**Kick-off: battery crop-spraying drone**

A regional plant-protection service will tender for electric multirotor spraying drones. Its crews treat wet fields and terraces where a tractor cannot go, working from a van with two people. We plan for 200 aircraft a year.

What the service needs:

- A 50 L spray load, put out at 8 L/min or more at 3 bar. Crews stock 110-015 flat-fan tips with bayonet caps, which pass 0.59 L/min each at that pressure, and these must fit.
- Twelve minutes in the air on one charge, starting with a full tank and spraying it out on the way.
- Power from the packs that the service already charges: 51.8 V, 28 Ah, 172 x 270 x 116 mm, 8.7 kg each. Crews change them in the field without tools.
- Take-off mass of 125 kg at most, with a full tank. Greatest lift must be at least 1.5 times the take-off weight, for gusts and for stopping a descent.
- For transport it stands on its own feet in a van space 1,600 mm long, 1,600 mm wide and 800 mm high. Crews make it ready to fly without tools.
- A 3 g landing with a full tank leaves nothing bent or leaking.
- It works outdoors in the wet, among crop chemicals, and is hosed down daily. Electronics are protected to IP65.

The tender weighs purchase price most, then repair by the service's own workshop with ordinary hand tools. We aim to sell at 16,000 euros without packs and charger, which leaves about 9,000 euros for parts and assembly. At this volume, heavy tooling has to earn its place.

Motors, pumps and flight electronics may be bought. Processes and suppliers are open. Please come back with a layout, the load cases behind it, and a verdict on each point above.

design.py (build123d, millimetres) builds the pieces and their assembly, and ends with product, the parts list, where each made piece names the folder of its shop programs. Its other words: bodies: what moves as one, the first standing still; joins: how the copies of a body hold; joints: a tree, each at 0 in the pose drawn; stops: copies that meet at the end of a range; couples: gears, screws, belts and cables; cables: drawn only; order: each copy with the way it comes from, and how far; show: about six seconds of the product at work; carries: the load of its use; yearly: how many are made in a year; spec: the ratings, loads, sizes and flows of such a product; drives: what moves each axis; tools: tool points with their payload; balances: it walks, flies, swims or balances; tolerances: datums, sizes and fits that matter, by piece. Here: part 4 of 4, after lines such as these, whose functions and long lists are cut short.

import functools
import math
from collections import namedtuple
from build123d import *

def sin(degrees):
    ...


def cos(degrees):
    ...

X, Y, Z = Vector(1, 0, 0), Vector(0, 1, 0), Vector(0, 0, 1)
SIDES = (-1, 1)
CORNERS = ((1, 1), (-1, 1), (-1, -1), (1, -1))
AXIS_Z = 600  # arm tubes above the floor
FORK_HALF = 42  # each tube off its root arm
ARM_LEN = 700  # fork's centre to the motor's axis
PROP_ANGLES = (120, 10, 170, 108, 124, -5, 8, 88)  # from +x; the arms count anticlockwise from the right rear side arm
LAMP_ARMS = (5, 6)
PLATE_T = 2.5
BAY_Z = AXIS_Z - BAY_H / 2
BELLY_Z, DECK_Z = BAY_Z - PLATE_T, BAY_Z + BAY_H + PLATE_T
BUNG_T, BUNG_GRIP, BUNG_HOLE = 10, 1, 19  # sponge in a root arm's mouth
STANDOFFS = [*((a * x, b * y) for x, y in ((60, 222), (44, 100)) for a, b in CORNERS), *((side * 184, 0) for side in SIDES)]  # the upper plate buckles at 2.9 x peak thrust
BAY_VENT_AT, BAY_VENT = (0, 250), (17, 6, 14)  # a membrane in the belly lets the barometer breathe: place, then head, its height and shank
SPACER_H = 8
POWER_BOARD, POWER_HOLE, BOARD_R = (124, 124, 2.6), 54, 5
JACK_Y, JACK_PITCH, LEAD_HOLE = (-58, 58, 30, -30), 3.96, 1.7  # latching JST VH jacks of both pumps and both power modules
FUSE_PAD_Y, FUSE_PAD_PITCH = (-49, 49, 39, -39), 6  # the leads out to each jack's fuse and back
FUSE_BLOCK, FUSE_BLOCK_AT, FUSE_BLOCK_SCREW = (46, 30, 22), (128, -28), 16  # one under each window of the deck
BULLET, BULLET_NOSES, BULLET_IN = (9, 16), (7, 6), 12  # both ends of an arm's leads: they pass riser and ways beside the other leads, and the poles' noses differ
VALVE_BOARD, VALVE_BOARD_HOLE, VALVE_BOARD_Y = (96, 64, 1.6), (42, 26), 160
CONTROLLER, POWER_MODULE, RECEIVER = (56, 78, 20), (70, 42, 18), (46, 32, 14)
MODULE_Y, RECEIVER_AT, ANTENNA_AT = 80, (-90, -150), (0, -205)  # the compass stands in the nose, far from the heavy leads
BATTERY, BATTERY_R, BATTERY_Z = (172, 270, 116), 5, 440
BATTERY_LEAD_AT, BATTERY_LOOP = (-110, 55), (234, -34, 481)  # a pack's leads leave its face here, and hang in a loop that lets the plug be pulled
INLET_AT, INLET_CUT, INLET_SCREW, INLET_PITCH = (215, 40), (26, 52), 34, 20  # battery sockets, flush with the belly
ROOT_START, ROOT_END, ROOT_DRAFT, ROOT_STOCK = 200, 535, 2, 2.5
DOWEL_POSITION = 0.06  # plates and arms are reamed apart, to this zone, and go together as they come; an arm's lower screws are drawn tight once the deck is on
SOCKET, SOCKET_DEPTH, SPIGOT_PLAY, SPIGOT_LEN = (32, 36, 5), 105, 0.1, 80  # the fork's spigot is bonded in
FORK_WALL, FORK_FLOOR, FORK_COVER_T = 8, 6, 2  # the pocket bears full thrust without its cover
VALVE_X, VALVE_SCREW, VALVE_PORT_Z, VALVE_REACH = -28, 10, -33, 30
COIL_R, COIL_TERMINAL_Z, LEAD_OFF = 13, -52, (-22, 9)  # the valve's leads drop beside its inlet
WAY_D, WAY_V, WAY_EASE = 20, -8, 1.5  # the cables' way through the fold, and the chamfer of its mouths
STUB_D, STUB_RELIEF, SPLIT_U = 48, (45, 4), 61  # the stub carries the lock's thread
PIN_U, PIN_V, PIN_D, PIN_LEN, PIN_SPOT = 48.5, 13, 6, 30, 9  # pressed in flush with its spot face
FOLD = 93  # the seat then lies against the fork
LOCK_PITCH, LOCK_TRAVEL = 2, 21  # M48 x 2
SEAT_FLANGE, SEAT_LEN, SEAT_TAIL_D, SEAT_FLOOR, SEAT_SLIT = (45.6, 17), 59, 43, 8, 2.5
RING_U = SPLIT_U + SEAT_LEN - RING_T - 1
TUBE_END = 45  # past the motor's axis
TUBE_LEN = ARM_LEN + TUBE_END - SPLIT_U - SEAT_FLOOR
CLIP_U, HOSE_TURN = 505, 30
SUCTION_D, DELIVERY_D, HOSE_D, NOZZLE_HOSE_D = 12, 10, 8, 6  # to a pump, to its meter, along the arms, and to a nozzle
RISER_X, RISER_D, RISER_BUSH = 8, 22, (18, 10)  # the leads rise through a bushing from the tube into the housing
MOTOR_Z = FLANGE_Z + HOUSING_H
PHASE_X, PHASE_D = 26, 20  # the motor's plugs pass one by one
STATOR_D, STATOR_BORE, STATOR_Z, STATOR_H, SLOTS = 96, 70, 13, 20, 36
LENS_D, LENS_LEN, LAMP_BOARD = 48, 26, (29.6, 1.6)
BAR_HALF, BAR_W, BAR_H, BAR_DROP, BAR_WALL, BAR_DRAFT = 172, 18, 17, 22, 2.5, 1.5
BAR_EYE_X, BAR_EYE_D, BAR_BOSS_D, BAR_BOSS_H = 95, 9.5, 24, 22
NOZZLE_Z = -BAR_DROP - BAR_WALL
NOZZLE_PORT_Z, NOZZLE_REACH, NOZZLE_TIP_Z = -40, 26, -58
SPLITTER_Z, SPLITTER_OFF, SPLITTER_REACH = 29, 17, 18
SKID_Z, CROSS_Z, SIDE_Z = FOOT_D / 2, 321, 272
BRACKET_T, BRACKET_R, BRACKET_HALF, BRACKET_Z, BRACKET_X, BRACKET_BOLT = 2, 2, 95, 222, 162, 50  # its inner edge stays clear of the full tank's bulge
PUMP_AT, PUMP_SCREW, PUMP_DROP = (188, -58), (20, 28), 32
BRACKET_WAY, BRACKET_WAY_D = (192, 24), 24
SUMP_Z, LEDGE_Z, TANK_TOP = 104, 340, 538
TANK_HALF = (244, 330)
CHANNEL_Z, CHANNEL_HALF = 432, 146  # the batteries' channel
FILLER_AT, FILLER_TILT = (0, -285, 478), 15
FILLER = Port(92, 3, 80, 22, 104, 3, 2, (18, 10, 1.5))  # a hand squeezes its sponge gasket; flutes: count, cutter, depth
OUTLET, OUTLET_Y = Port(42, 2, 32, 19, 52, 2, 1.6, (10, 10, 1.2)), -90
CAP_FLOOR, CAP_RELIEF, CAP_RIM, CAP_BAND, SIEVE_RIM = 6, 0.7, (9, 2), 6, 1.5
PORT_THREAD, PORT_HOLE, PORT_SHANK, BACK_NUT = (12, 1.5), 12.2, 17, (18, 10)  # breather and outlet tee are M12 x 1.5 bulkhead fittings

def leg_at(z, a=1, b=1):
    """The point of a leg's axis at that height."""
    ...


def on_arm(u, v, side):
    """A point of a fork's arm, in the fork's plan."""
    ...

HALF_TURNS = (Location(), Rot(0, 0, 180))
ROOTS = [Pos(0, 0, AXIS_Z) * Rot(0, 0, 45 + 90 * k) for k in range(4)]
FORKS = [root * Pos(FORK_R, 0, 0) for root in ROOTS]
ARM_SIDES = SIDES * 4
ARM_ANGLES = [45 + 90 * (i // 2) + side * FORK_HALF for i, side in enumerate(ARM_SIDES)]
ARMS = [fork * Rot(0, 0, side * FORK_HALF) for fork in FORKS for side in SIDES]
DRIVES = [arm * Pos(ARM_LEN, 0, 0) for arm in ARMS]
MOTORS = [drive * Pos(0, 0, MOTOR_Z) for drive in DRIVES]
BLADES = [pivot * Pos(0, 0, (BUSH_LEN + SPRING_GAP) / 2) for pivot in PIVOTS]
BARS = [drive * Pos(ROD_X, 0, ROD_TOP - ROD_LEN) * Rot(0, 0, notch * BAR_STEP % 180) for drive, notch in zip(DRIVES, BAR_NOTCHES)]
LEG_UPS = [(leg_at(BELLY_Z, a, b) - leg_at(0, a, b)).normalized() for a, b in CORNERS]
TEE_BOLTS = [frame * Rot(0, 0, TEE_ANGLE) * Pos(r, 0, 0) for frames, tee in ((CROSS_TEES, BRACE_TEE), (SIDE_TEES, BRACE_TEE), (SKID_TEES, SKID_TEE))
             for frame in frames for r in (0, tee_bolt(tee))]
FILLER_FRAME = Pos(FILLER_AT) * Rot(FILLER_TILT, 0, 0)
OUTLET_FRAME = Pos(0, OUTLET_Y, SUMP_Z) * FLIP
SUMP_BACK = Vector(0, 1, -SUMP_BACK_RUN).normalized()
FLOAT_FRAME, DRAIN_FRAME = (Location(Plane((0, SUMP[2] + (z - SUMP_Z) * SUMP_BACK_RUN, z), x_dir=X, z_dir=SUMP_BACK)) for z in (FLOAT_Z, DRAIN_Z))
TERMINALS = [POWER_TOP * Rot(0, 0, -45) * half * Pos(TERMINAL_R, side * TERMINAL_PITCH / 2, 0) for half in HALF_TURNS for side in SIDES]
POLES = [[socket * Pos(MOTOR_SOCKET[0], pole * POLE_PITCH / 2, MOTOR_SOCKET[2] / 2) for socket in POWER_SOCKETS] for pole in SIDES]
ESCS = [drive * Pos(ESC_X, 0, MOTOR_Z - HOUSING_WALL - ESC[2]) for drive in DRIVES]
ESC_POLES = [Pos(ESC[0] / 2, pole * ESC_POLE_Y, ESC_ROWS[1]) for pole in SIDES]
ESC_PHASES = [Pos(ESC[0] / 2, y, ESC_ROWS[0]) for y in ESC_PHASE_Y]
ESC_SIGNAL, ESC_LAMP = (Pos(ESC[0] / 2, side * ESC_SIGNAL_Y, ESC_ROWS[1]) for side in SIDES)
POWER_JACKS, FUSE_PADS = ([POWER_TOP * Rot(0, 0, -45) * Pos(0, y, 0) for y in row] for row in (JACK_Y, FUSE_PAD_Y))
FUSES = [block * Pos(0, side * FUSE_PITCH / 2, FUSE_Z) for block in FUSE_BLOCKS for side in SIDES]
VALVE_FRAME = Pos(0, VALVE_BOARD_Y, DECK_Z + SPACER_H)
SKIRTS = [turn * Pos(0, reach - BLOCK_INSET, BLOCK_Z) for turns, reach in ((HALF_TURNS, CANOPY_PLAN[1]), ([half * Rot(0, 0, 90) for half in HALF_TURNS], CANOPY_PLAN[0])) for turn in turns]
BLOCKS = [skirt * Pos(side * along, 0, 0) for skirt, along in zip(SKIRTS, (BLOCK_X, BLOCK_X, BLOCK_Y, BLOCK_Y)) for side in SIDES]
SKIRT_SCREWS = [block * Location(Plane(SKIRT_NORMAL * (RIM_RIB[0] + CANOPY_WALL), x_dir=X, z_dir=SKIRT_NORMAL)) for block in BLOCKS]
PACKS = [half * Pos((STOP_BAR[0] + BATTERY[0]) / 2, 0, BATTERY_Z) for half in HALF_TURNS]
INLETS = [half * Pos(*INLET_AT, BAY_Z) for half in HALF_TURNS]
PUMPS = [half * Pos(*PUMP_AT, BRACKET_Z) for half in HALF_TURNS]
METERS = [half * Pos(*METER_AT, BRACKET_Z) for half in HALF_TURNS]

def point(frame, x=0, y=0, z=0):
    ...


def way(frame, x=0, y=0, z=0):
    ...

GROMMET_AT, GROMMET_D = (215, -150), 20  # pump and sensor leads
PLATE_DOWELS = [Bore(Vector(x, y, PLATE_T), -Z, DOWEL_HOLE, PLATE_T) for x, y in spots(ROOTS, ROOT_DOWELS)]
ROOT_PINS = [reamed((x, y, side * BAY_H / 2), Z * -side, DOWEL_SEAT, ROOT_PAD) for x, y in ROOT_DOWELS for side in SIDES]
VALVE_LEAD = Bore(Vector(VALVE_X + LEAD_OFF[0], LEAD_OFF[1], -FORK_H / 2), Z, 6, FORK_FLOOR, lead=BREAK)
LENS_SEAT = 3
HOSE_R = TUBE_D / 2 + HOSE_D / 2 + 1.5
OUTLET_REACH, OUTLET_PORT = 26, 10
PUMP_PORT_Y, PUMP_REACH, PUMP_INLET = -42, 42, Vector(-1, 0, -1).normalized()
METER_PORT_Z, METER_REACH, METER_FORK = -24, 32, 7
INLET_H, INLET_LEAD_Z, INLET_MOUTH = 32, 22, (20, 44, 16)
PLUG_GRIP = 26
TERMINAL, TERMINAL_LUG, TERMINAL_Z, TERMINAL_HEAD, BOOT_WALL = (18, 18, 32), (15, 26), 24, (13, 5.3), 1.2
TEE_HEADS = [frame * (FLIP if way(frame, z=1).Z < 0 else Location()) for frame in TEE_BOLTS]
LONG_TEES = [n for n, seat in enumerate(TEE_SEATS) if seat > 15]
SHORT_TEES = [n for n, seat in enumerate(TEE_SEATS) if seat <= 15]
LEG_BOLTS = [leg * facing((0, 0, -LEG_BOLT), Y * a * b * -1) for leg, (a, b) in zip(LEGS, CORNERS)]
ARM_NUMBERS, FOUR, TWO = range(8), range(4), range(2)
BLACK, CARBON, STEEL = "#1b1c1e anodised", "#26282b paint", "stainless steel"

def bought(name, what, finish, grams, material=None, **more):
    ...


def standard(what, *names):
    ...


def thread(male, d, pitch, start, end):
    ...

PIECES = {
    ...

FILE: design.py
    **bought("Bay vent", "screw-in membrane vent M12 x 1.5 with O-ring, IP67", "black plastic", 2, "PA6", threads=[thread(True, *PORT_THREAD, (0, 0, 2), (0, 0, BAY_VENT[2]))]),
    **bought("Flight controller", "crop-spraying flight controller with two IMUs, barometer and two diode-ORed supply inputs, 12 V 4 W", "aluminium", 110),
    **bought("Power module", "power module 20 to 80 V in, 12 V 5 A out on two latching sockets, with voltage sensing", "dark grey plastic", 70),
    **bought("Receiver", "2.4 GHz radio receiver and data link", "black plastic", 25), **bought("GNSS antenna", "GNSS antenna with compass, on its stand", "black plastic", 55),
    "Tray buffer": {"bought": "FOOT 20x8", "finish": "black rubber", "material": "rubber EPDM"},
    **bought("Grommet", "cable grommet for a 20 mm hole", "black rubber", 1.5, "rubber EPDM"),
    **bought("Fold pin", "hardened dowel pin ISO 8734, 6 m6 x 30", STEEL, 6.5, "stainless steel 420"),
    **standard("ISO2338 8x10", "Root dowel"), **standard("ISO2338 4x6", "Tube pin"),
    **bought("Tank washer", "large washer ISO 7093 M6", STEEL, 2.8, "stainless steel 304"), **standard("ISO7089 M5", "Bar washer"),
    **standard("ISO10511 M4", "Tee nut", "Leg nut", "Saddle nut", "Bracket nut", "Board nut"), **standard("ISO7040 M5", "Tray nut"),
    **standard("ISO7380 M3x8", "Pin screw, locking patch"), **standard("ISO7380 M4x8", "Cover screw, thread lock", "Lid screw, thread lock"),
    **standard("ISO7380 M4x12", "Pump screw, locking patch", "Meter screw, locking patch", "Socket screw, locking patch", "Holder screw, locking patch", "Nozzle screw, locking patch", "Stop screw, thread lock"),
    **standard("ISO7380 M4x16", "Valve screw, locking patch", "Canopy screw, locking patch"), **standard("ISO7380 M4x20", "Board screw"), **standard("ISO7380 M4x35", "Hub screw, thread lock"), **standard("ISO7380 M5x12", "Fork screw, thread lock"),
    **standard("ISO7380 M6x12", "Root screw, thread lock"), **standard("ISO7380 M6x25", "Pivot screw, thread lock"), **standard("ISO4762 M4x20", "Rod screw, thread lock"),
    **standard("ISO4762 M4x10", "Standoff screw, thread lock", "Block screw, thread lock"), **standard("ISO4762 M4x16", "Ring screw, thread lock"), **standard("ISO4762 M4x25", "Clamp screw, thread lock"),
    **standard("ISO4762 M4x30", "Saddle bolt"), **standard("ISO4762 M4x35", "Brace bolt", "Bracket bolt", "Motor screw, thread lock"), **standard("ISO4762 M4x40", "Tee bolt", "Leg bolt"),
    **standard("ISO4762 M5x12", "Leg screw, thread lock", "Tray screw", "Bar screw, locking patch"), **standard("ISO4762 M6x55", "Tank bolt, thread lock"),
}


def one(name, n=0):
    return f"{name}-{n + 1}"


def some(name, numbers):
    return [one(name, n) for n in numbers]


def share(name, i, count=1):
    """The copies that the i-th arm or fork has."""
    return some(name, range(i * count, (i + 1) * count))


def end_piece(i):
    return one("Lamp lens", LAMP_ARMS.index(i)) if i in LAMP_ARMS else one("End plug", i - sum(k < i for k in LAMP_ARMS))


def blade_copy(n):
    return one("CCW blade" if n // 2 % 2 else "CW blade", n // 4 * 2 + n % 2)


def leg_copy(k):
    return one("Leg B" if k % 2 else "Leg A", k // 2)


def pod_plugs(i):
    """The plugs of the arm's leads in the i-th speed controller."""
    return [one("Motor plug", 8 + i), one("Return plug", 8 + i), one("Signal plug", i), *([one("Signal plug", 8 + LAMP_ARMS.index(i))] if i in LAMP_ARMS else [])]


def gather(i, counts):
    return [copy for name, count in counts.items() for copy in share(name, i, count)]


STATOR_PARTS = {"Motor base": 1, "Motor stator": 1, "Motor winding": 1, "Motor bearing": 2}
ROTOR_PARTS = {"Motor rotor": 1, "Motor flux ring": 1, "Motor magnets": 1}
ARM_PARTS = {"Tube seat": 1, "Friction ring": 2, "Tube pin": 1, "Clamp ring": 1, "Ring screw, thread lock": 1, "Arm tube": 1, "Hose clip": 1, "Tube clamp": 1, "Clamp screw, thread lock": 2,
             "Pin screw, locking patch": 4, "Riser bushing": 1, "Controller housing": 1, "Rod screw, thread lock": 1,
             "Speed controller": 1, "Phase plug": 3, "Housing lid": 1, "Lid screw, thread lock": 2, "Motor screw, thread lock": 4, "Drop rod": 1, "Hose tee": 1, "Spray bar": 1, "Bar washer": 1, "Bar screw, locking patch": 1,
             "Nozzle body": 2, "Nozzle cap": 2, "Nozzle screw, locking patch": 2, **STATOR_PARTS}
HUB_PARTS = {"Propeller hub": 1, "Blade plate": 1, "Hub screw, thread lock": 4, "Blade bush": 2, "Disc spring": 2, "Blade washer": 2, "Pivot screw, thread lock": 2, **ROTOR_PARTS}
BODIES = {"frame": ["Lower plate-1"], "cap": ["Filler cap-1", "Filler gasket-1", "Breather-1", "Port seal-1", "Back nut-1"]}
JOINTS = [{"name": "filler cap", "type": "screw", "on": "frame", "moves": "cap", "at": FILLER_AT, "axis": way(FILLER_FRAME, z=1), "pitch": FILLER.pitch, "range": [0, 360 * 6.5], "comes_out": True}]
STOPS, COUPLES = [], []
LOCK_TURNS = 360 * LOCK_TRAVEL / LOCK_PITCH


def stowed(i):
    """The propeller folded back along its tube."""
    return {f"rotor {i + 1}": (ARM_ANGLES[i] - PROP_ANGLES[i] + 270) % 360 - 180, f"blade {i + 1}a": 90, f"blade {i + 1}b": -90}


for i in ARM_NUMBERS:
    arm, collar, rotor = f"arm {i + 1}", f"collar {i + 1}", f"rotor {i + 1}"
    BODIES[arm] = [*gather(i, ARM_PARTS), *pod_plugs(i), end_piece(i), *([one("Lamp board", LAMP_ARMS.index(i))] if i in LAMP_ARMS else [])]
    BODIES[collar] = gather(i, {"Lock collar": 1, "Lock ring": 1})
    BODIES[rotor] = gather(i, HUB_PARTS) + gather(i + 8, {"Blade washer": 2, "Disc spring": 2})
    JOINTS += [{"name": f"fold {i + 1}", "type": "hinge", "on": "frame", "moves": arm, "at": point(ARMS[i], PIN_U, ARM_SIDES[i] * PIN_V), "axis": Z * ARM_SIDES[i], "range": [0, FOLD],
                "after": {f"lock {i + 1}.turn": LOCK_TURNS, **stowed(i)}, "holds_by": [one("Friction ring", 2 * i), one("Fork", i // 2)]},
               {"name": f"lock {i + 1}", "type": "turn-slide", "on": arm, "moves": collar, "at": point(ARMS[i], SPLIT_U), "axis": way(ARMS[i], 1),
                "range": {"slide": [0, LOCK_TRAVEL], "turn": [0, LOCK_TURNS]}, "holds_by": [one("Lock ring", i), one("Tube seat", i)]},
               {"name": rotor, "type": "hinge", "on": arm, "moves": rotor, "at": point(MOTORS[i], z=STATOR_Z + STATOR_H / 2), "axis": Z}]
    # the collar rides on the arm, and the fork's thread leads it
    COUPLES.append({"follows": f"lock {i + 1}.slide", "drive": f"lock {i + 1}.turn", "ratio": LOCK_PITCH / 360, "between": [one("Lock collar", i), one("Fork", i // 2)]})
    STOPS += [{"joint": f"fold {i + 1}", "at": at, "between": [one("Tube seat", i), one("Fork", i // 2)]} for at in (0, FOLD)]
    for n, letter in zip((2 * i, 2 * i + 1), "ab"):
        name = f"blade {i + 1}{letter}"
        BODIES[name] = [blade_copy(n)]
        JOINTS.append({"name": name, "type": "hinge", "on": rotor, "moves": name, "at": point(BLADES[n]), "axis": Z, "range": [-90, 90], "holds_by": [one("Blade washer", n), blade_copy(n)]})

DECK_MODULES = ["Flight controller-1", *some("Power module", TWO), "Receiver-1", "GNSS antenna-1"]
RIM_RIBS = some("End rib", TWO) + some("Side rib", TWO)
JOINS = [["Filler neck-1", "Tank-1", "weld"], ["Outlet neck-1", "Tank-1", "weld"], ["Tank vent-1", "Tank-1", "snap"],
         ["Float switch-1", "Tank-1", "snap"], ["Drain cock-1", "Tank-1", "snap"],  # their own nuts swell their seals behind the wall
         ["Filler sieve-1", "Filler neck-1", "rests"], ["Rim seal-1", "Lower plate-1", "glue"], ["Filler gasket-1", "Filler cap-1", "snap"], ["Outlet gasket-1", "Outlet cap-1", "snap"],
         *([copy, "Upper plate-1", "glue"] for copy in DECK_MODULES),  # on adhesive pads
         *([one("Root dowel", n), one("Root arm", n // 2 % 4), "press"] for n in range(16)),
         *([one(name, k), one("Root arm", k), "glue"] for name in ("Fork", "Arm gasket", "Arm bung") for k in FOUR),
         *([rib, "Canopy-1", "glue"] for rib in RIM_RIBS), *([one("Fuse", k), one("Fuse block", k // 2), "snap"] for k in FOUR),
         *([one("Terminal boot", k), one("Battery terminal", k), "press"] for k in FOUR),
         *([one(name, k), one("Skid", (k + 1) // 2 % 2), "glue"] for name in ("Foot sleeve", "Foot cap") for k in FOUR),
         *(pair for k in FOUR for pair in ([one("Battery terminal", k), "Power board-1", "solder"], [one("Tray buffer", k), "Battery tray-1", "glue"], [leg_copy(k), one("Leg socket", k), "glue"])),
         *(pair for k in TWO for pair in ([one("Battery plug", k), one("Battery socket", k), "press"],  # held by its latch
                                          [one("Battery strap", k), "Battery tray-1", "tie"], [one("Battery pad", k), "Lower plate-1", "glue"],
                                          [one("Grommet", k), "Lower plate-1", "snap"],
                                          [one("Lamp board", k), one("Lamp lens", k), "glue"])),
         *(pair for i in ARM_NUMBERS for pair in ([one("Fold pin", i), one("Fork", i // 2), "press"], [one("Arm tube", i), one("Tube seat", i), "glue"],
                                                  [one("Tube pin", i), one("Tube seat", i), "press"], [one("Riser bushing", i), one("Tube clamp", i), "press"],
                                                  [one("Clamp ring", i), one("Tube seat", i), "clamp"], [one("Tube clamp", i), one("Arm tube", i), "clamp"],
                                                  [one("Hose clip", i), one("Arm tube", i), "clamp"], [one("Hose tee", i), one("Drop rod", i), "clamp"],
                                                  [one("Speed controller", i), one("Controller housing", i), "glue"],
                                                  [one("Motor socket", i), "Power board-1", "solder"],
                                                  *([plug, one("Speed controller", i), "press"] for plug in pod_plugs(i) + share("Phase plug", i, 3)),
                                                  *([one(name, i), one("Motor socket", i), "press"] for name in ("Motor plug", "Return plug"))))]  # held by their sprung contacts


# ---------------------------------------------------------------- order of assembly
def put(copies, come=None, travel=60):
    copies = [copies] if isinstance(copies, str) else copies
    return {"put": copies} if come is None else {"put": copies, "from": Vector(come), "travel": travel}


def group(name, steps, come, travel):
    return [{"group": name, "steps": steps}, put("@" + name, come, travel)]


def bolted(n):
    """The n-th bolt through a tee, and its nut."""
    bolt = one("Tee bolt", LONG_TEES.index(n)) if n in LONG_TEES else one("Brace bolt", SHORT_TEES.index(n))
    return [put(bolt, way(TEE_HEADS[n], z=1), 45), put(one("Tee nut", (LONG_TEES + SHORT_TEES).index(n)), way(TEE_HEADS[n], z=-1), 12)]


def tank_steps():
    up = way(FILLER_FRAME, z=1)
    return [put("Tank-1"), put("Filler neck-1", up), put("Outlet neck-1", -Z), put("Strainer-1", -Z, 70), put("Filler sieve-1", up, 70), put("Float switch-1", SUMP_BACK, 70), put("Drain cock-1", SUMP_BACK, 15), put("Tank vent-1", Z, 15),
            *group("filler", [put("Filler cap-1"), put("Filler gasket-1", -up, 25), put("Port seal-1", up, 10), put("Breather-1", up, 25), put("Back nut-1", -up, 30)], up, 30),
            *group("outlet", [put("Outlet cap-1"), put("Outlet plate-1", Z, 25), put("Outlet gasket-1", Z, 25), put("Port seal-2", -Z, 10), put("Outlet tee-1", -Z, 25), put("Back nut-2", Z, 30)], -Z, 30)]


def shell(n, outer):
    """The inner or the outer half of the n-th tee."""
    left, out = (way(TEE_BOLTS[2 * n], z=1).Z > 0) == outer, way(TEE_HEADS[2 * n], z=1)
    return put(one(f"{'Left' if left else 'Right'} {'brace' if n < 8 else 'skid'} tee", n % 8), out if outer else -out, 22)


def closed(n):
    return [shell(n, True), *bolted(2 * n), *bolted(2 * n + 1)]


def gear_steps():
    steps = []
    for bar, corners in enumerate(((0, 1), (2, 3))):
        out = way(HALF_TURNS[bar], y=1)
        parts = [put(one("Cross bar", bar)), *(put(one("Tank saddle", k), X * CORNERS[k][0], 130) for k in corners), put(share("Saddle bolt", bar, 2), out, 35),
                 put(share("Saddle nut", bar, 2), -out, 12), *(shell(k, False) for k in corners)]
        steps += group(f"cross frame {bar + 1}", parts, -Z, 260)
    steps += [put(some(name, FOUR), Z, 160) for name in ("Tank sleeve", "Tank washer", "Tank bolt, thread lock")]
    for k in FOUR:
        steps += [put(leg_copy(k), way(TEE_HEADS[2 * k], z=1), 120), *closed(k), shell(4 + k, False), shell(8 + k, False)]
    for bar, corners in enumerate(((3, 0), (2, 1))):
        out, normal = way(HALF_TURNS[bar], 1), way(TEE_HEADS[8 + 2 * corners[0]], z=1)
        rail = [put(one("Side bar", bar)), *(put(one("Saddle", 2 * bar + n), way(HALF_TURNS[bar], y=end), 270) for n, end in enumerate(SIDES))]
        side = [put(one("Pump bracket", bar)), put([one("Pump", bar), one("Flow meter", bar)], -Z), put(share("Pump screw, locking patch", bar, 4) + share("Meter screw, locking patch", bar, 2), Z, 70),
                *group(f"rail {bar + 1}", rail, out, 30), put(share("Bracket bolt", bar, 2), out, 40), put(share("Bracket nut", bar, 2), -out, 15)]
        runner = [put(one("Skid", bar)), *(put(one(name, k), Y * CORNERS[k][1], travel) for k in corners for name, travel in (("Foot sleeve", 200), ("Foot cap", 25)))]
        steps += [*group(f"side frame {bar + 1}", side, normal, 160), *group(f"runner {bar + 1}", runner, normal, 40), *(step for k in corners for n in (4 + k, 8 + k) for step in closed(n))]
    for k in FOUR:
        steps += [put(one("Leg socket", k), LEG_UPS[k], 45), put(one("Leg bolt", k), way(LEG_BOLTS[k], z=1), 45), put(one("Leg nut", k), way(LEG_BOLTS[k], z=-1), 12)]
    return steps


def body_steps():
    """The deck closes the frame while only the bare root arms stand on it; forks and arms follow."""
    posts = len(STANDOFFS)
    distribution = [put("Power board-1"), put(some("Battery terminal", FOUR) + some("Motor socket", ARM_NUMBERS), Z, 30)]
    tray = [put("Battery tray-1"), put("Battery stop-1", Z, 20), put(some("Stop screw, thread lock", TWO), -Z, 20), *(put(share("Tray buffer", k, 2), way(HALF_TURNS[k], y=1), 12) for k in TWO)]
    belly = [put("Lower plate-1"), put(["Rim seal-1", *some("Battery pad", TWO)], -Z, 10),
             put(some("Battery socket", TWO) + some("Fuse block", TWO) + some("Grommet", TWO), Z, 30),
             put(["Bay vent-1", *some("Socket screw, locking patch", FOUR), *some("Holder screw, locking patch", FOUR)], -Z, 20), put("Back nut-3", Z, 20),
             put(some("Board spacer", FOUR), Z), *group("distribution", distribution, Z, 30), put(some("Board screw", FOUR), -Z, 30), put(some("Board nut", FOUR) + some("Terminal boot", FOUR), Z, 45)]
    for k in FOUR:
        root = [put(one("Root arm", k)), put(share("Root dowel", k, 2), -Z, 15), put(share("Root dowel", 4 + k, 2), Z, 15), put(one("Arm bung", k), way(ROOTS[k], -1), 15), put(one("Arm gasket", k), Z, 65)]
        belly += group(f"root {k + 1}", root, Z, 70)
    belly += [put(some("Standoff", range(posts)) + some("Canopy block", range(len(BLOCKS))), Z, 70),
              put(some("Root screw, thread lock", range(16)) + some("Standoff screw, thread lock", range(posts)) + some("Block screw, thread lock", range(len(BLOCKS))), -Z, 20),
              *group("tray", tray, -Z, 60), put(some("Tray screw", FOUR), -Z, 20), put(some("Tray nut", FOUR), Z, 30)]
    deck = [put("Upper plate-1"), put(some("Board spacer", range(4, 8)), Z), put("Valve board-1", Z), put(some("Board screw", range(4, 8)), -Z, 30), put(some("Board nut", range(4, 8)), Z, 15), put(DECK_MODULES, Z)]
    steps = [*group("belly", belly, Z, 140), put(some("Leg screw, thread lock", range(12)), Z, 70),
             *group("deck", deck, Z, 30), put(some("Root screw, thread lock", range(16, 32)) + some("Standoff screw, thread lock", range(posts, 2 * posts)), Z, 20)]
    for k in FOUR:
        parts = [put(one("Fork", k))]
        for i in (2 * k, 2 * k + 1):
            seat = [put(one("Tube seat", i)), *(put(one("Friction ring", 2 * i + n), Z * side, 10) for n, side in enumerate(SIDES))]
            parts += [*group(f"seat {i + 1}", seat, way(ARMS[i], 1), 30), put(one("Fold pin", i), Z, 45)]
        parts += [put(one("Solenoid valve", k), -Z), put(share("Valve screw, locking patch", k, 2), Z)]
        steps += [*group(f"fork {k + 1}", parts, way(ROOTS[k], 1), SPIGOT_LEN + 10), *(put(share("Fork screw, thread lock", 2 * k + n, 2), way(ROOTS[k], y=side), 20) for n, side in enumerate(SIDES))]
    return steps


def arm_steps():
    """Each arm's leads are drawn in from the open fork, out through the riser and in to the bay, and their slit sleeve is pushed into the fold.
    The motor is plugged to its controller through the housing's open underside, then the arm's leads; the drive goes on as one."""
    steps = []
    for i in ARM_NUMBERS:
        out, left = way(ARMS[i], 1), way(ARMS[i], y=1)
        collar = [put(one("Lock collar", i)), put(one("Lock ring", i), out, 10)]
        drive = [put(one("Controller housing", i)), put(one("Speed controller", i), -Z, 25), put(one("Housing lid", i), -Z, 10), put(share("Lid screw, thread lock", i, 2), -Z, 15),
                 put(gather(i, {**STATOR_PARTS, **ROTOR_PARTS}), Z, 25), *({"put": plugs, "path": [out * 32, Z * -30]} for plugs in (share("Phase plug", i, 3), pod_plugs(i)))]
        steps += [put(one("Arm tube", i), out, 55), put(one("Tube pin", i), left * ARM_SIDES[i], 10), *group(f"lock {i + 1}", collar, out, ARM_LEN + 10),
                  put(one("Clamp ring", i), out, TUBE_LEN), put(one("Ring screw, thread lock", i), -left, 20), put(one("Hose clip", i), out, 250), put(one("Tube clamp", i), out, 105)]
        if i in LAMP_ARMS:
            steps += group(f"lamp {i + 1}", [put(end_piece(i)), put(one("Lamp board", LAMP_ARMS.index(i)), -out, 20)], out, 20)
        else:
            steps.append(put(end_piece(i), out, 20))
        steps += [put(share("Pin screw, locking patch", 2 * i, 2), -left, 15), put(share("Pin screw, locking patch", 2 * i + 1, 2), left, 15), put(share("Clamp screw, thread lock", i, 2), -left, 30),
                  put(one("Riser bushing", i), Z, 15), *group(f"drive {i + 1}", drive, Z, 20),
                  put(share("Motor screw, thread lock", i, 4), -Z, 70), put(one("Drop rod", i), -Z, 25), put(one("Rod screw, thread lock", i), -left, 25)]
        boom = [put(one("Spray bar", i)), *(put(gather(n, {"Nozzle body": 1, "Nozzle cap": 1}), -Z, 20) for n in (2 * i, 2 * i + 1)), put(share("Nozzle screw, locking patch", i, 2), Z, 15)]
        steps += [put(one("Hose tee", i), -Z, 45), *group(f"boom {i + 1}", boom, -Z, 30)]
    return steps + [put(some("Bar washer", ARM_NUMBERS), -Z, 20), put(some("Bar screw, locking patch", ARM_NUMBERS), -Z, 30)]


def closing_steps():
    """The arms' plugs and the fuses are reached through the deck's windows, so the deck stays on for service."""
    plugs = [{"put": gather(k, {"Motor plug": 2, "Return plug": 2}), "path": [way(ROOTS[k], 1) * 14, Z * 15, Vector(a * 50, b * -20, 0), Z * 50]} for k, (a, b) in enumerate(CORNERS)]
    return [*plugs, put(some("Fuse", FOUR), Z), put(some("Fork cover", FOUR), Z), put(some("Cover screw, thread lock", range(12)), Z, 15)]


def last_steps():
    pivots = range(16)
    return [put(some("Propeller hub", ARM_NUMBERS), Z, 10), put(some("Blade bush", pivots), Z, 20), put(some("Disc spring", pivots), Z, 20), put(some("Disc spring", range(16, 32)), Z, 20),
            put(some("Blade washer", pivots), Z, 20),
            put([blade_copy(n) for n in pivots], Z, 20), put(some("Blade washer", range(16, 32)), Z, 10), put(some("Blade plate", ARM_NUMBERS), Z, 10), put(some("Hub screw, thread lock", range(32)) + some("Pivot screw, thread lock", pivots), Z, 35),
            *group("cover", [put("Canopy-1"), *(put(rib, way(skirt, y=-1), 30) for rib, skirt in zip(RIM_RIBS, SKIRTS))], Z, 120),
            *(put(share("Canopy screw, locking patch", k, 2), way(SKIRT_SCREWS[2 * k], z=1), 20) for k in FOUR),
            *(put(one("Battery", k), way(HALF_TURNS[k], 1), 250) for k in TWO), *({"put": [one("Battery strap", k)], "in_place": "tied"} for k in TWO),
            *({"put": [one("Battery plug", k)], "path": [Z * -20, way(HALF_TURNS[k], 1) * 90]} for k in TWO)]


# ---------------------------------------------------------------- leads and hoses
# 52 V rail: two packs of 51.8 V in parallel, 300 A in loaded hover and 890 A for the seconds of full thrust (motors and controllers give 86%).
#   Each pack reaches the power board by a twisted pair of 2 AWG leads through its anti-spark plug, which is the isolator; one pack alone carries the hover.
#   Each speed controller takes 37 A in hover and 111 A at full thrust, by two 10 AWG silicone leads with a bullet plug at each end; its motor plugs into it by three more, and the front two also feed the lamps.
#   Each pump takes 2 A by a latching 10 A jack. The four jacks have a 5 A fuse each, under the deck's windows, which breaks 10 kA; the packs give 2.5 kA at most into a short there.
#   The motors have no encoder and no brake, and no fuse but the packs' protection.
# 12 V rails: two power modules of 5 A, each with its own fuse, jack and lead. Both feed the flight controller (0.35 A, with receiver and GNSS antenna) by its ORed inputs, and either alone keeps it alive.
#   The rear one also feeds the valve board (four valves of 0.35 A), behind that board's 2.5 A fuse.
# Signals: the flight controller sends PWM to each speed controller and pump, and has the valves, flow meters and float switch through the valve board.
#   The stop button is on the radio; a speed controller also stops when its signal is lost.
# Liquid: sieve, strainer, outlet tee, two pumps and meters, four valves, sixteen nozzles of 0.59 L/min at 3 bar; 9.5 L/min in all, of the 10.6 that the pumps give there.
POWER_D, SIGNAL_D, PHASE_LEAD_D, BATTERY_LEAD_D, PUMP_LEAD_D, PUMP_SIGNAL_D = 5.5, 3, 5.5, 13, 4.5, 2
FOLD_SLEEVE_D, FOLD_SLEEVE_U = 15, (26, 128)  # corrugated and slit, so that it goes on after the leads are threaded; fast in the fork, it slides in the tube and pushes the leads back
SLACK_U, SLACK_PITCH, SLACK_R = 140, 100, 11
JACK_H = 16.5  # a JST VH jack with its plug
TWIST_X = 125  # where a pack's two leads cross
WORLD, CORES, PLUG_IN_SOCKET = Location(), ((-1, "red rubber"), (1, "black rubber")), 5


def via(body, frame, at, heading):
    return [body, point(frame, *at), way(frame, *heading)]


def cable(d, finish, *points):
    return {"d": d, "finish": finish, "through": list(points)}


def through_root(k, y, z):
    """The bundle makes one turn in the root arm, so that its field cancels."""
    start, end = ROOT_START + BUNG_T + 10, ROOT_END - SPIGOT_LEN - 20
    lay = 2 * math.pi / (end - start)
    turns = [(start + (end - start) * n / 4, y * cos(90 * n) - z * sin(90 * n), y * sin(90 * n) + z * cos(90 * n)) for n in (1, 2, 3)]
    return [*(via("frame", ROOTS[k], (x, y, z), X) for x in (ROOT_START - 10, start)), *(via("frame", ROOTS[k], at, (1, -lay * at[2], lay * at[1])) for at in turns),
            *(via("frame", ROOTS[k], (x, y, z), X) for x in (end, ROOT_END + 18))]


def slack(i, phase):
    """Five loose turns in the tube hold 105 mm: the fold draws out 40, and a drive lifts clear to be unplugged."""
    turns = [(SLACK_U + SLACK_PITCH * n / 3, phase + 120 * n) for n in range(16)]
    return [via(f"arm {i + 1}", ARMS[i], (u, SLACK_R * sin(a), SLACK_R * cos(a)), (SLACK_PITCH / 2 / math.pi, SLACK_R * cos(a), -SLACK_R * sin(a))) for u, a in turns]


def plugged(body, socket, way_in=-1):
    """A lead's end at the tail of its plug."""
    return via(body, socket, (BULLET[1], 0, 0), X * way_in)


def through_arm(i, v, w, phase, riser):
    """From the fork through the fold and the tube, and up the riser at that place."""
    arm, side, (x, y) = f"arm {i + 1}", ARM_SIDES[i], riser
    return [via("frame", ARMS[i], (22, side * (WAY_V + v), w), X), via(arm, ARMS[i], (SPLIT_U + SEAT_FLOOR + 4, side * (WAY_V + v), w), X),
            *slack(i, phase), via(arm, DRIVES[i], (RISER_X + x - 20, y, -6 - x), X), via(arm, DRIVES[i], (RISER_X + x, y, 15), Z)]


def drive_cables(i):
    arm, k, side, esc = f"arm {i + 1}", i // 2, ARM_SIDES[i], ESCS[i]
    a, b = CORNERS[k]
    leads = [cable(POWER_D, colour, plugged("frame", plugs[i], 1), *through_root(k, side * 2.9, pole * 2.9), *through_arm(i, -2, pole * 2.9, pole * 120, (0, pole * 4.8)), plugged(arm, esc * socket))
             for plugs, socket, (pole, colour) in zip(POLES, ESC_POLES, CORES)]
    leads.append(cable(FOLD_SLEEVE_D, "black plastic", *(via(body, ARMS[i], (u, side * WAY_V, 0), X) for body, u in zip(("frame", arm, arm), (FOLD_SLEEVE_U[0], SPLIT_U + SEAT_FLOOR + 4, FOLD_SLEEVE_U[1])))))
    leads.append(cable(SIGNAL_D, "grey rubber", via("frame", WORLD, (a * (CONTROLLER[0] / 2 + 2), b * (14 + a * b * side * 6), DECK_Z + CONTROLLER[2] / 2), X * a),
                       via("frame", WORLD, (a * 80, b * (45 + a * b * side * 6), DECK_Z - 6), (a, b, -1)), *through_root(k, side * 7.6, 0), *through_arm(i, 3, 0, 0, (5, -1)),
                       via(arm, DRIVES[i], (RISER_X - 2, -5, 38), (-1, -0.7, 0.6)), plugged(arm, esc * ESC_SIGNAL)))
    leads += [cable(PHASE_LEAD_D, "black rubber", plugged(arm, esc * socket, 1), via(arm, DRIVES[i], (RISER_X - 2, beside, 30.5), (1, 0, 0.05)), via(arm, DRIVES[i], (PHASE_X + x, y, MOTOR_Z), (0.3, -beside / 40, 1)))
              for socket, (beside, x, y) in zip(ESC_PHASES, ((-17, 3, -6), (-11, 0, -1), (14, 1, 5)))]
    if i in LAMP_ARMS:
        leads.append(cable(2.5, "white rubber", plugged(arm, esc * ESC_LAMP, 1), via(arm, DRIVES[i], (RISER_X - 1, 7, 38), (1, -0.6, -0.6)),
                           via(arm, DRIVES[i], (RISER_X + 6, 2.5, 17), -Z), via(arm, DRIVES[i], (34, 0, 0), X),
                           via(arm, DRIVES[i], (TUBE_END + LENS_SEAT - LAMP_BOARD[1], 0, 0), X)))
    return leads


def spray_hoses(i):
    arm, side = f"arm {i + 1}", ARM_SIDES[i]
    port, under = Vector(*on_arm(1, 0, side)), (side * HOSE_R * sin(HOSE_TURN), -HOSE_R * cos(HOSE_TURN))
    v = -side * VALVE_X * sin(FORK_HALF)
    inlet = point(DRIVES[i].inverse() * BARS[i], 0, SPLITTER_OFF, SPLITTER_Z + SPLITTER_REACH)
    hoses = [cable(HOSE_D, "black rubber", via("frame", FORKS[i // 2], Vector(VALVE_X, 0, VALVE_PORT_Z) + port * VALVE_REACH, port), via(arm, ARMS[i], (RING_U + 20, v, VALVE_PORT_Z), X),
                   via(arm, ARMS[i], (220, *under), X), via(arm, DRIVES[i], (-112, *under), X), via(arm, DRIVES[i], (-66, inlet.Y / 2, -52), (1, inlet.Y / 60, -0.8)), via(arm, DRIVES[i], inlet, -Z))]
    for a in SIDES:
        hoses.append(cable(NOZZLE_HOSE_D, "#d8dadc plastic", via(arm, BARS[i], (a * SPLITTER_REACH, SPLITTER_OFF, SPLITTER_Z), X * a), via(arm, BARS[i], (a * 46, 11, 14), (a, -0.3, -0.8)),
                           via(arm, BARS[i], (a * 74, 3, 3), (a, -0.2, -0.35)),
                           via(arm, BARS[i], (a * BAR_EYE_X, 0, -13), (a * 0.6, 0, -1)), via(arm, BARS[i], (a * (BAR_HALF - NOZZLE_REACH), 0, NOZZLE_Z + NOZZLE_PORT_Z), X * a)))
    return hoses


def up_leg(k):
    """A pressure hose from beside the side bar, up the leg and under the root arm to the valve."""
    a, b = CORNERS[k]
    aside = Vector(a * 28, b * 2, 10)
    return [via("frame", WORLD, (a * 274, b * 205, 212), (a * 0.2, b, 0.2)), via("frame", WORLD, (a * 296, b * 285, SIDE_Z), (-a * 0.1, b * 0.4, 1)),
            *(via("frame", WORLD, leg_at(z, a, b) + aside, LEG_UPS[k]) for z in (360, 470)), via("frame", ROOTS[k], (365, 0, VALVE_PORT_Z - 4), X),
            via("frame", FORKS[k], (VALVE_X - VALVE_REACH, 0, VALVE_PORT_Z), X)]


def valve_lead(k, pole, colour):
    (a, b), apart = CORNERS[k], pole * 0.9
    x = a * (96 + 6 * b) + apart
    down = [via("frame", WORLD, (a * 108 + apart, -20, DECK_Z - 22), -Y)] if b < 0 else []
    hole, out = VALVE_LEAD.at + Y * apart, Vector(LEAD_OFF).normalized()
    return cable(1.6, colour, via("frame", VALVE_FRAME, (a * (VALVE_BOARD[0] / 2 - PLUG_IN_SOCKET), b * 8 + a * apart, 4), X * a), via("frame", WORLD, (x, 105, DECK_Z + 14), -Y),
                 via("frame", WORLD, (x + a * 4, 58, DECK_Z - 4), (0, b * 0.3 - 0.4, -1)), *down, *through_root(k, apart, -7.6),
                 via("frame", FORKS[k], hole + Z * FORK_FLOOR, -Z), via("frame", FORKS[k], hole - Z * 18, -Z),
                 via("frame", FORKS[k], Vector(VALVE_X, apart, COIL_TERMINAL_Z) + out * COIL_R, -out))


def down_side(half, dy):
    """Through the grommet and down the tank's side."""
    x, y = GROMMET_AT
    return [via("frame", half, (x - 30, y + 26 + dy, BAY_Z + 26), (1, -0.9, -0.1)), via("frame", half, (x, y + dy, BAY_Z), -Z), via("frame", half, (TANK_HALF[0] + 6, y + 10 + dy, CHANNEL_Z), -Z),
            via("frame", half, (TANK_HALF[0] + 5, -80 + dy, LEDGE_Z - 5), (-0.2, 0.9, -1))]

def side_cables(n):
    half, near, far = HALF_TURNS[n], (0, 2)[n], (3, 1)[n]
    board_top, pump_port = BAY_Z + SPACER_H + POWER_BOARD[2], Vector(0, PUMP_PORT_Y, -PUMP_DROP)
    leads = []
    for m, (pole, colour) in enumerate(zip(SIDES, ("black rubber", "red rubber"))):
        y = -pole * INLET_PITCH / 2
        leads += [cable(BATTERY_LEAD_D, colour, via("frame", PACKS[n], (BATTERY[0] / 2, BATTERY_LEAD_AT[0] - y, BATTERY_LEAD_AT[1]), X), via("frame", half, Vector(BATTERY_LOOP) + (X - Z) * y / 2, Y),
                        via("frame", INLETS[n], (0, y, -PLATE_T - PLUG_GRIP), Z)),
                  cable(BATTERY_LEAD_D, colour, via("frame", INLETS[n], (-INLET_CUT[0] / 2, y, INLET_LEAD_Z), -X), via("frame", half, (TWIST_X, INLET_AT[1] / 2, AXIS_Z + pole * 7), (-1, pole * 0.25 - 0.35, 0.1)),
                        via("frame", TERMINALS[2 * n + m], (TERMINAL_LUG[1], 0, TERMINAL_Z), -X))]
    for m, pads in enumerate((FUSE_PAD_Y[0], FUSE_PAD_Y[3])):
        leads.append(cable(PUMP_LEAD_D, "red rubber", via("frame", half, (0, pads, board_top), Z), via("frame", half, (19, pads, board_top + 24), X), via("frame", half, (68, pads + 10, board_top + 22), (1, 0.3, -0.1)),
                           via("frame", FUSES[2 * n + m], (-FUSE_BLOCK[0] / 2, 0, 0), X)))
    outlet = Vector((1 - 2 * n) * OUTLET_REACH, OUTLET_Y, SUMP_Z - OUTLET.height - OUTLET.squeezed - CAP_FLOOR - OUTLET_PORT)
    return leads + [
        cable(PUMP_LEAD_D, "black rubber", via("frame", POWER_JACKS[n], (0, 0, JACK_H), Z), via("frame", half, (22, -62, board_top + 36), (1, -0.2, 0)), *down_side(half, -1.5),
              via("frame", half, (PUMP_AT[0], BRACKET_WAY[1] - 3, BRACKET_Z + 4), -Z), via("frame", PUMPS[n], (0, 60, 10 - PUMP_DROP), -Y)),
        cable(PUMP_SIGNAL_D, "grey rubber", via("frame", half, (CONTROLLER[0] / 2 + 2, -29, DECK_Z + CONTROLLER[2] / 2), X), via("frame", half, (120, -62, DECK_Z - 4), (1, -0.5, -0.7)), *down_side(half, -5),
              via("frame", half, (PUMP_AT[0] - 5, BRACKET_WAY[1], BRACKET_Z + 4), -Z), via("frame", PUMPS[n], (-8, 60, 8 - PUMP_DROP), -Y)),
        cable(SIGNAL_D, "grey rubber", via("frame", VALVE_FRAME, (24 - 48 * n, PLUG_IN_SOCKET - VALVE_BOARD[1] / 2, 4), -Y), via("frame", WORLD, (46 - 92 * n, 110, DECK_Z + 13), way(half, 1)),
              via("frame", WORLD, (125 - 250 * n, 55, DECK_Z - 2), (0.3 - 0.6 * n, -0.4, -1)), *([] if n else [via("frame", half, (140, 15, DECK_Z - 15), (0.2, -1, 0))]), *down_side(half, 2.5),
              via("frame", half, (BRACKET_WAY[0] + 3, BRACKET_WAY[1] + 4, BRACKET_Z + 4), -Z), via("frame", METERS[n], (-6, -20, -12), Y)),
        cable(SUCTION_D, "#d8dadc plastic", via("frame", WORLD, outlet, way(half, 1)), via("frame", WORLD, outlet + way(half, 1) * 42 + Vector(0, 18 * n, 22), way(half, 1) + Vector(0, n, 1)),
              via("frame", PUMPS[n], pump_port + PUMP_INLET * (PUMP_REACH + 6), -PUMP_INLET)),
        cable(DELIVERY_D, "black rubber", via("frame", PUMPS[n], pump_port + X * PUMP_REACH, X), via("frame", PUMPS[n], pump_port + Vector(PUMP_REACH + 34, 34, 0), Y),
              via("frame", METERS[n], (0, -METER_REACH, METER_PORT_Z), Y)),
        cable(HOSE_D, "black rubber", via("frame", METERS[n], (-METER_FORK, METER_REACH, METER_PORT_Z), Y), *up_leg(near)),
        cable(HOSE_D, "black rubber", via("frame", METERS[n], (METER_FORK, METER_REACH, METER_PORT_Z), Y), via("frame", METERS[n], (METER_FORK + 30, METER_REACH + 30, METER_PORT_Z), X),
              via("frame", METERS[n], (METER_FORK + 60, METER_REACH, METER_PORT_Z + 4), -Y), *up_leg(far))]


def deck_leads():
    z, end, back = DECK_Z + 9, CONTROLLER[1] / 2, MODULE_Y + POWER_MODULE[1] / 2
    lead = lambda colour, *points: cable(SIGNAL_D, colour, *(via("frame", WORLD, *p) for p in points))
    feed = (((0, JACK_Y[2], BAY_Z + SPACER_H + POWER_BOARD[2] + JACK_H), Z), ((-22, 34, DECK_Z - 14), (-1, 0.2, 0)), ((-50, 40, DECK_Z - 14), (-1, 0.3, 0.1)), ((-68, 54, DECK_Z - 1), (-0.2, 0.8, 0.8)), ((-POWER_MODULE[0] / 2, MODULE_Y, z), X))
    return [*(cable(SIGNAL_D, "red rubber", *(via("frame", half, *p) for p in feed)) for half in HALF_TURNS),
            *(lead("red rubber", ((0, b * (MODULE_Y - POWER_MODULE[1] / 2), z), Y * -b), ((0, b * end, z), Y * -b)) for b in SIDES),
            lead("red rubber", ((0, back, z), Y), ((0, VALVE_BOARD_Y - VALVE_BOARD[1] / 2 + PLUG_IN_SOCKET, DECK_Z + SPACER_H + 4), Y)),
            lead("grey rubber", ((CONTROLLER[0] / 2 + 2, 29, z), X), ((48, 60, z + 6), Y), ((62, 170, z + 10), Y), ((36, 216, z + 8), -X), ((12, VALVE_BOARD_Y + VALVE_BOARD[1] / 2 - PLUG_IN_SOCKET, z + 3), -Y)),
            lead("black rubber", ((ANTENNA_AT[0], ANTENNA_AT[1] + 5, z + 4), Y), ((14, -MODULE_Y, z + 15), Y), ((14, -end, z + 7), (0, 1, -0.3))),
            lead("black rubber", ((RECEIVER_AT[0], RECEIVER_AT[1] + RECEIVER[1] / 2, z - 2), Y), ((-30, -MODULE_Y - 6, z + 16), (1, 1, 0.1)), ((-14, -end, z + 7), (0, 1, -0.4))),
            cable(SIGNAL_D, "grey rubber", via("frame", VALVE_FRAME, (-12, PLUG_IN_SOCKET - VALVE_BOARD[1] / 2, 4), -Y), via("frame", WORLD, (-38, 108, DECK_Z + 8), -X),
                  via("frame", WORLD, (-118, 50, DECK_Z - 2), (-0.3, -0.4, -1)), *down_side(HALF_TURNS[1], 5.6)[:3],
                  via("frame", WORLD, (-TANK_HALF[0] - 5, 130, LEDGE_Z - 8), (0.2, 0, -1)), via("frame", WORLD, (-140, 150, 205), (1, -0.1, -1.1)),
                  via("frame", WORLD, (-40, 66, 122), (1, -0.6, -0.3)), via("frame", FLOAT_FRAME, (0, 0, 14), -Z))]


SPIN = [1 if i % 2 else -1 for i in ARM_NUMBERS]
HOVER_RPM, TOP_RPM, PEAK_THRUST = 3000, 4300, 245
RUN, OUTER_FOLD = 2160, 68  # every second arm folds against the body and its neighbour lies outside it; set askew with its bars turned in, it goes into a 1450 mm case
product = {
    "name": "Agricultural spraying drone, eight rotors, 50 L",
    "yearly": 200,
    "pieces": PIECES,
    "bodies": BODIES,
    "joins": JOINS,
    "joints": JOINTS,
    "stops": STOPS,
    "couples": COUPLES,
    "drives": [{"joint": f"rotor {i + 1}", "by": [one("Motor stator", i), one("Motor magnets", i)], "rated": 6, "peak": 11, "speed": 6 * TOP_RPM, "brake": False} for i in ARM_NUMBERS],
    "tools": [{"on": "Tank-1", "at": [0, -24, CROSS_Z + 20], "payload_kg": 50}],
    "balances": True,
    "tolerances": {name: {"features": [{"at": hole.at + hole.along, "size": size, "position": DOWEL_POSITION} for hole in holes]}
                   for name, holes, size in (("Lower plate", PLATE_DOWELS, "H7"), ("Upper plate", PLATE_DOWELS, "H7"), ("Root arm", ROOT_PINS, "H7"))},
    "cables": [*(c for i in ARM_NUMBERS for c in drive_cables(i) + spray_hoses(i)), *(valve_lead(k, *core) for k in FOUR for core in CORES),
               *side_cables(0), *side_cables(1), *deck_leads()],
    "order": tank_steps() + gear_steps() + body_steps() + arm_steps() + closing_steps() + last_steps(),
    "show": [{"light": True, "seconds": 0.3},
             {"move": {f"rotor {i + 1}": SPIN[i] * RUN for i in ARM_NUMBERS}, "seconds": 3.5, "steady": True},
             {"move": {name: value + (SPIN[i] * RUN if "rotor" in name else 0) for i in ARM_NUMBERS for name, value in {**stowed(i), f"lock {i + 1}.turn": LOCK_TURNS}.items()}, "seconds": 1},
             {"move": {f"fold {i + 1}": FOLD for i in ARM_NUMBERS[0::2]}, "seconds": 1},
             {"move": {f"fold {i + 1}": OUTER_FOLD for i in ARM_NUMBERS[1::2]}, "seconds": 1}],
    "carries": [{"on": ["Tank-1"], "newtons": 490}],
    "spec": {"grams": 55000,
             "volts": 51.8, "watts": 11500, "run_hours": 0.2,  # the mean draw while the tank empties; loaded hover takes 15.5 kW
             "ip": 65,  # the bay is shut by sponge seals at the canopy's rim and round and in the arms, and breathes through a membrane; the speed controllers are potted
             "use": "outdoor, wet", "rpm": HOVER_RPM,
             "loads": [{"on": "Motor base-1", "newtons": PEAK_THRUST, "way": Z}],
             "flows": [{"of": "water", "bar": 0.05, "in": point(FILLER_FRAME, z=10), "bore": 6,
                        "out": point(OUTLET_FRAME, OUTLET_REACH - 8, 0, OUTLET.height + OUTLET.squeezed + CAP_FLOOR + OUTLET_PORT)}]},  # hoses lead on from here to the nozzles
}
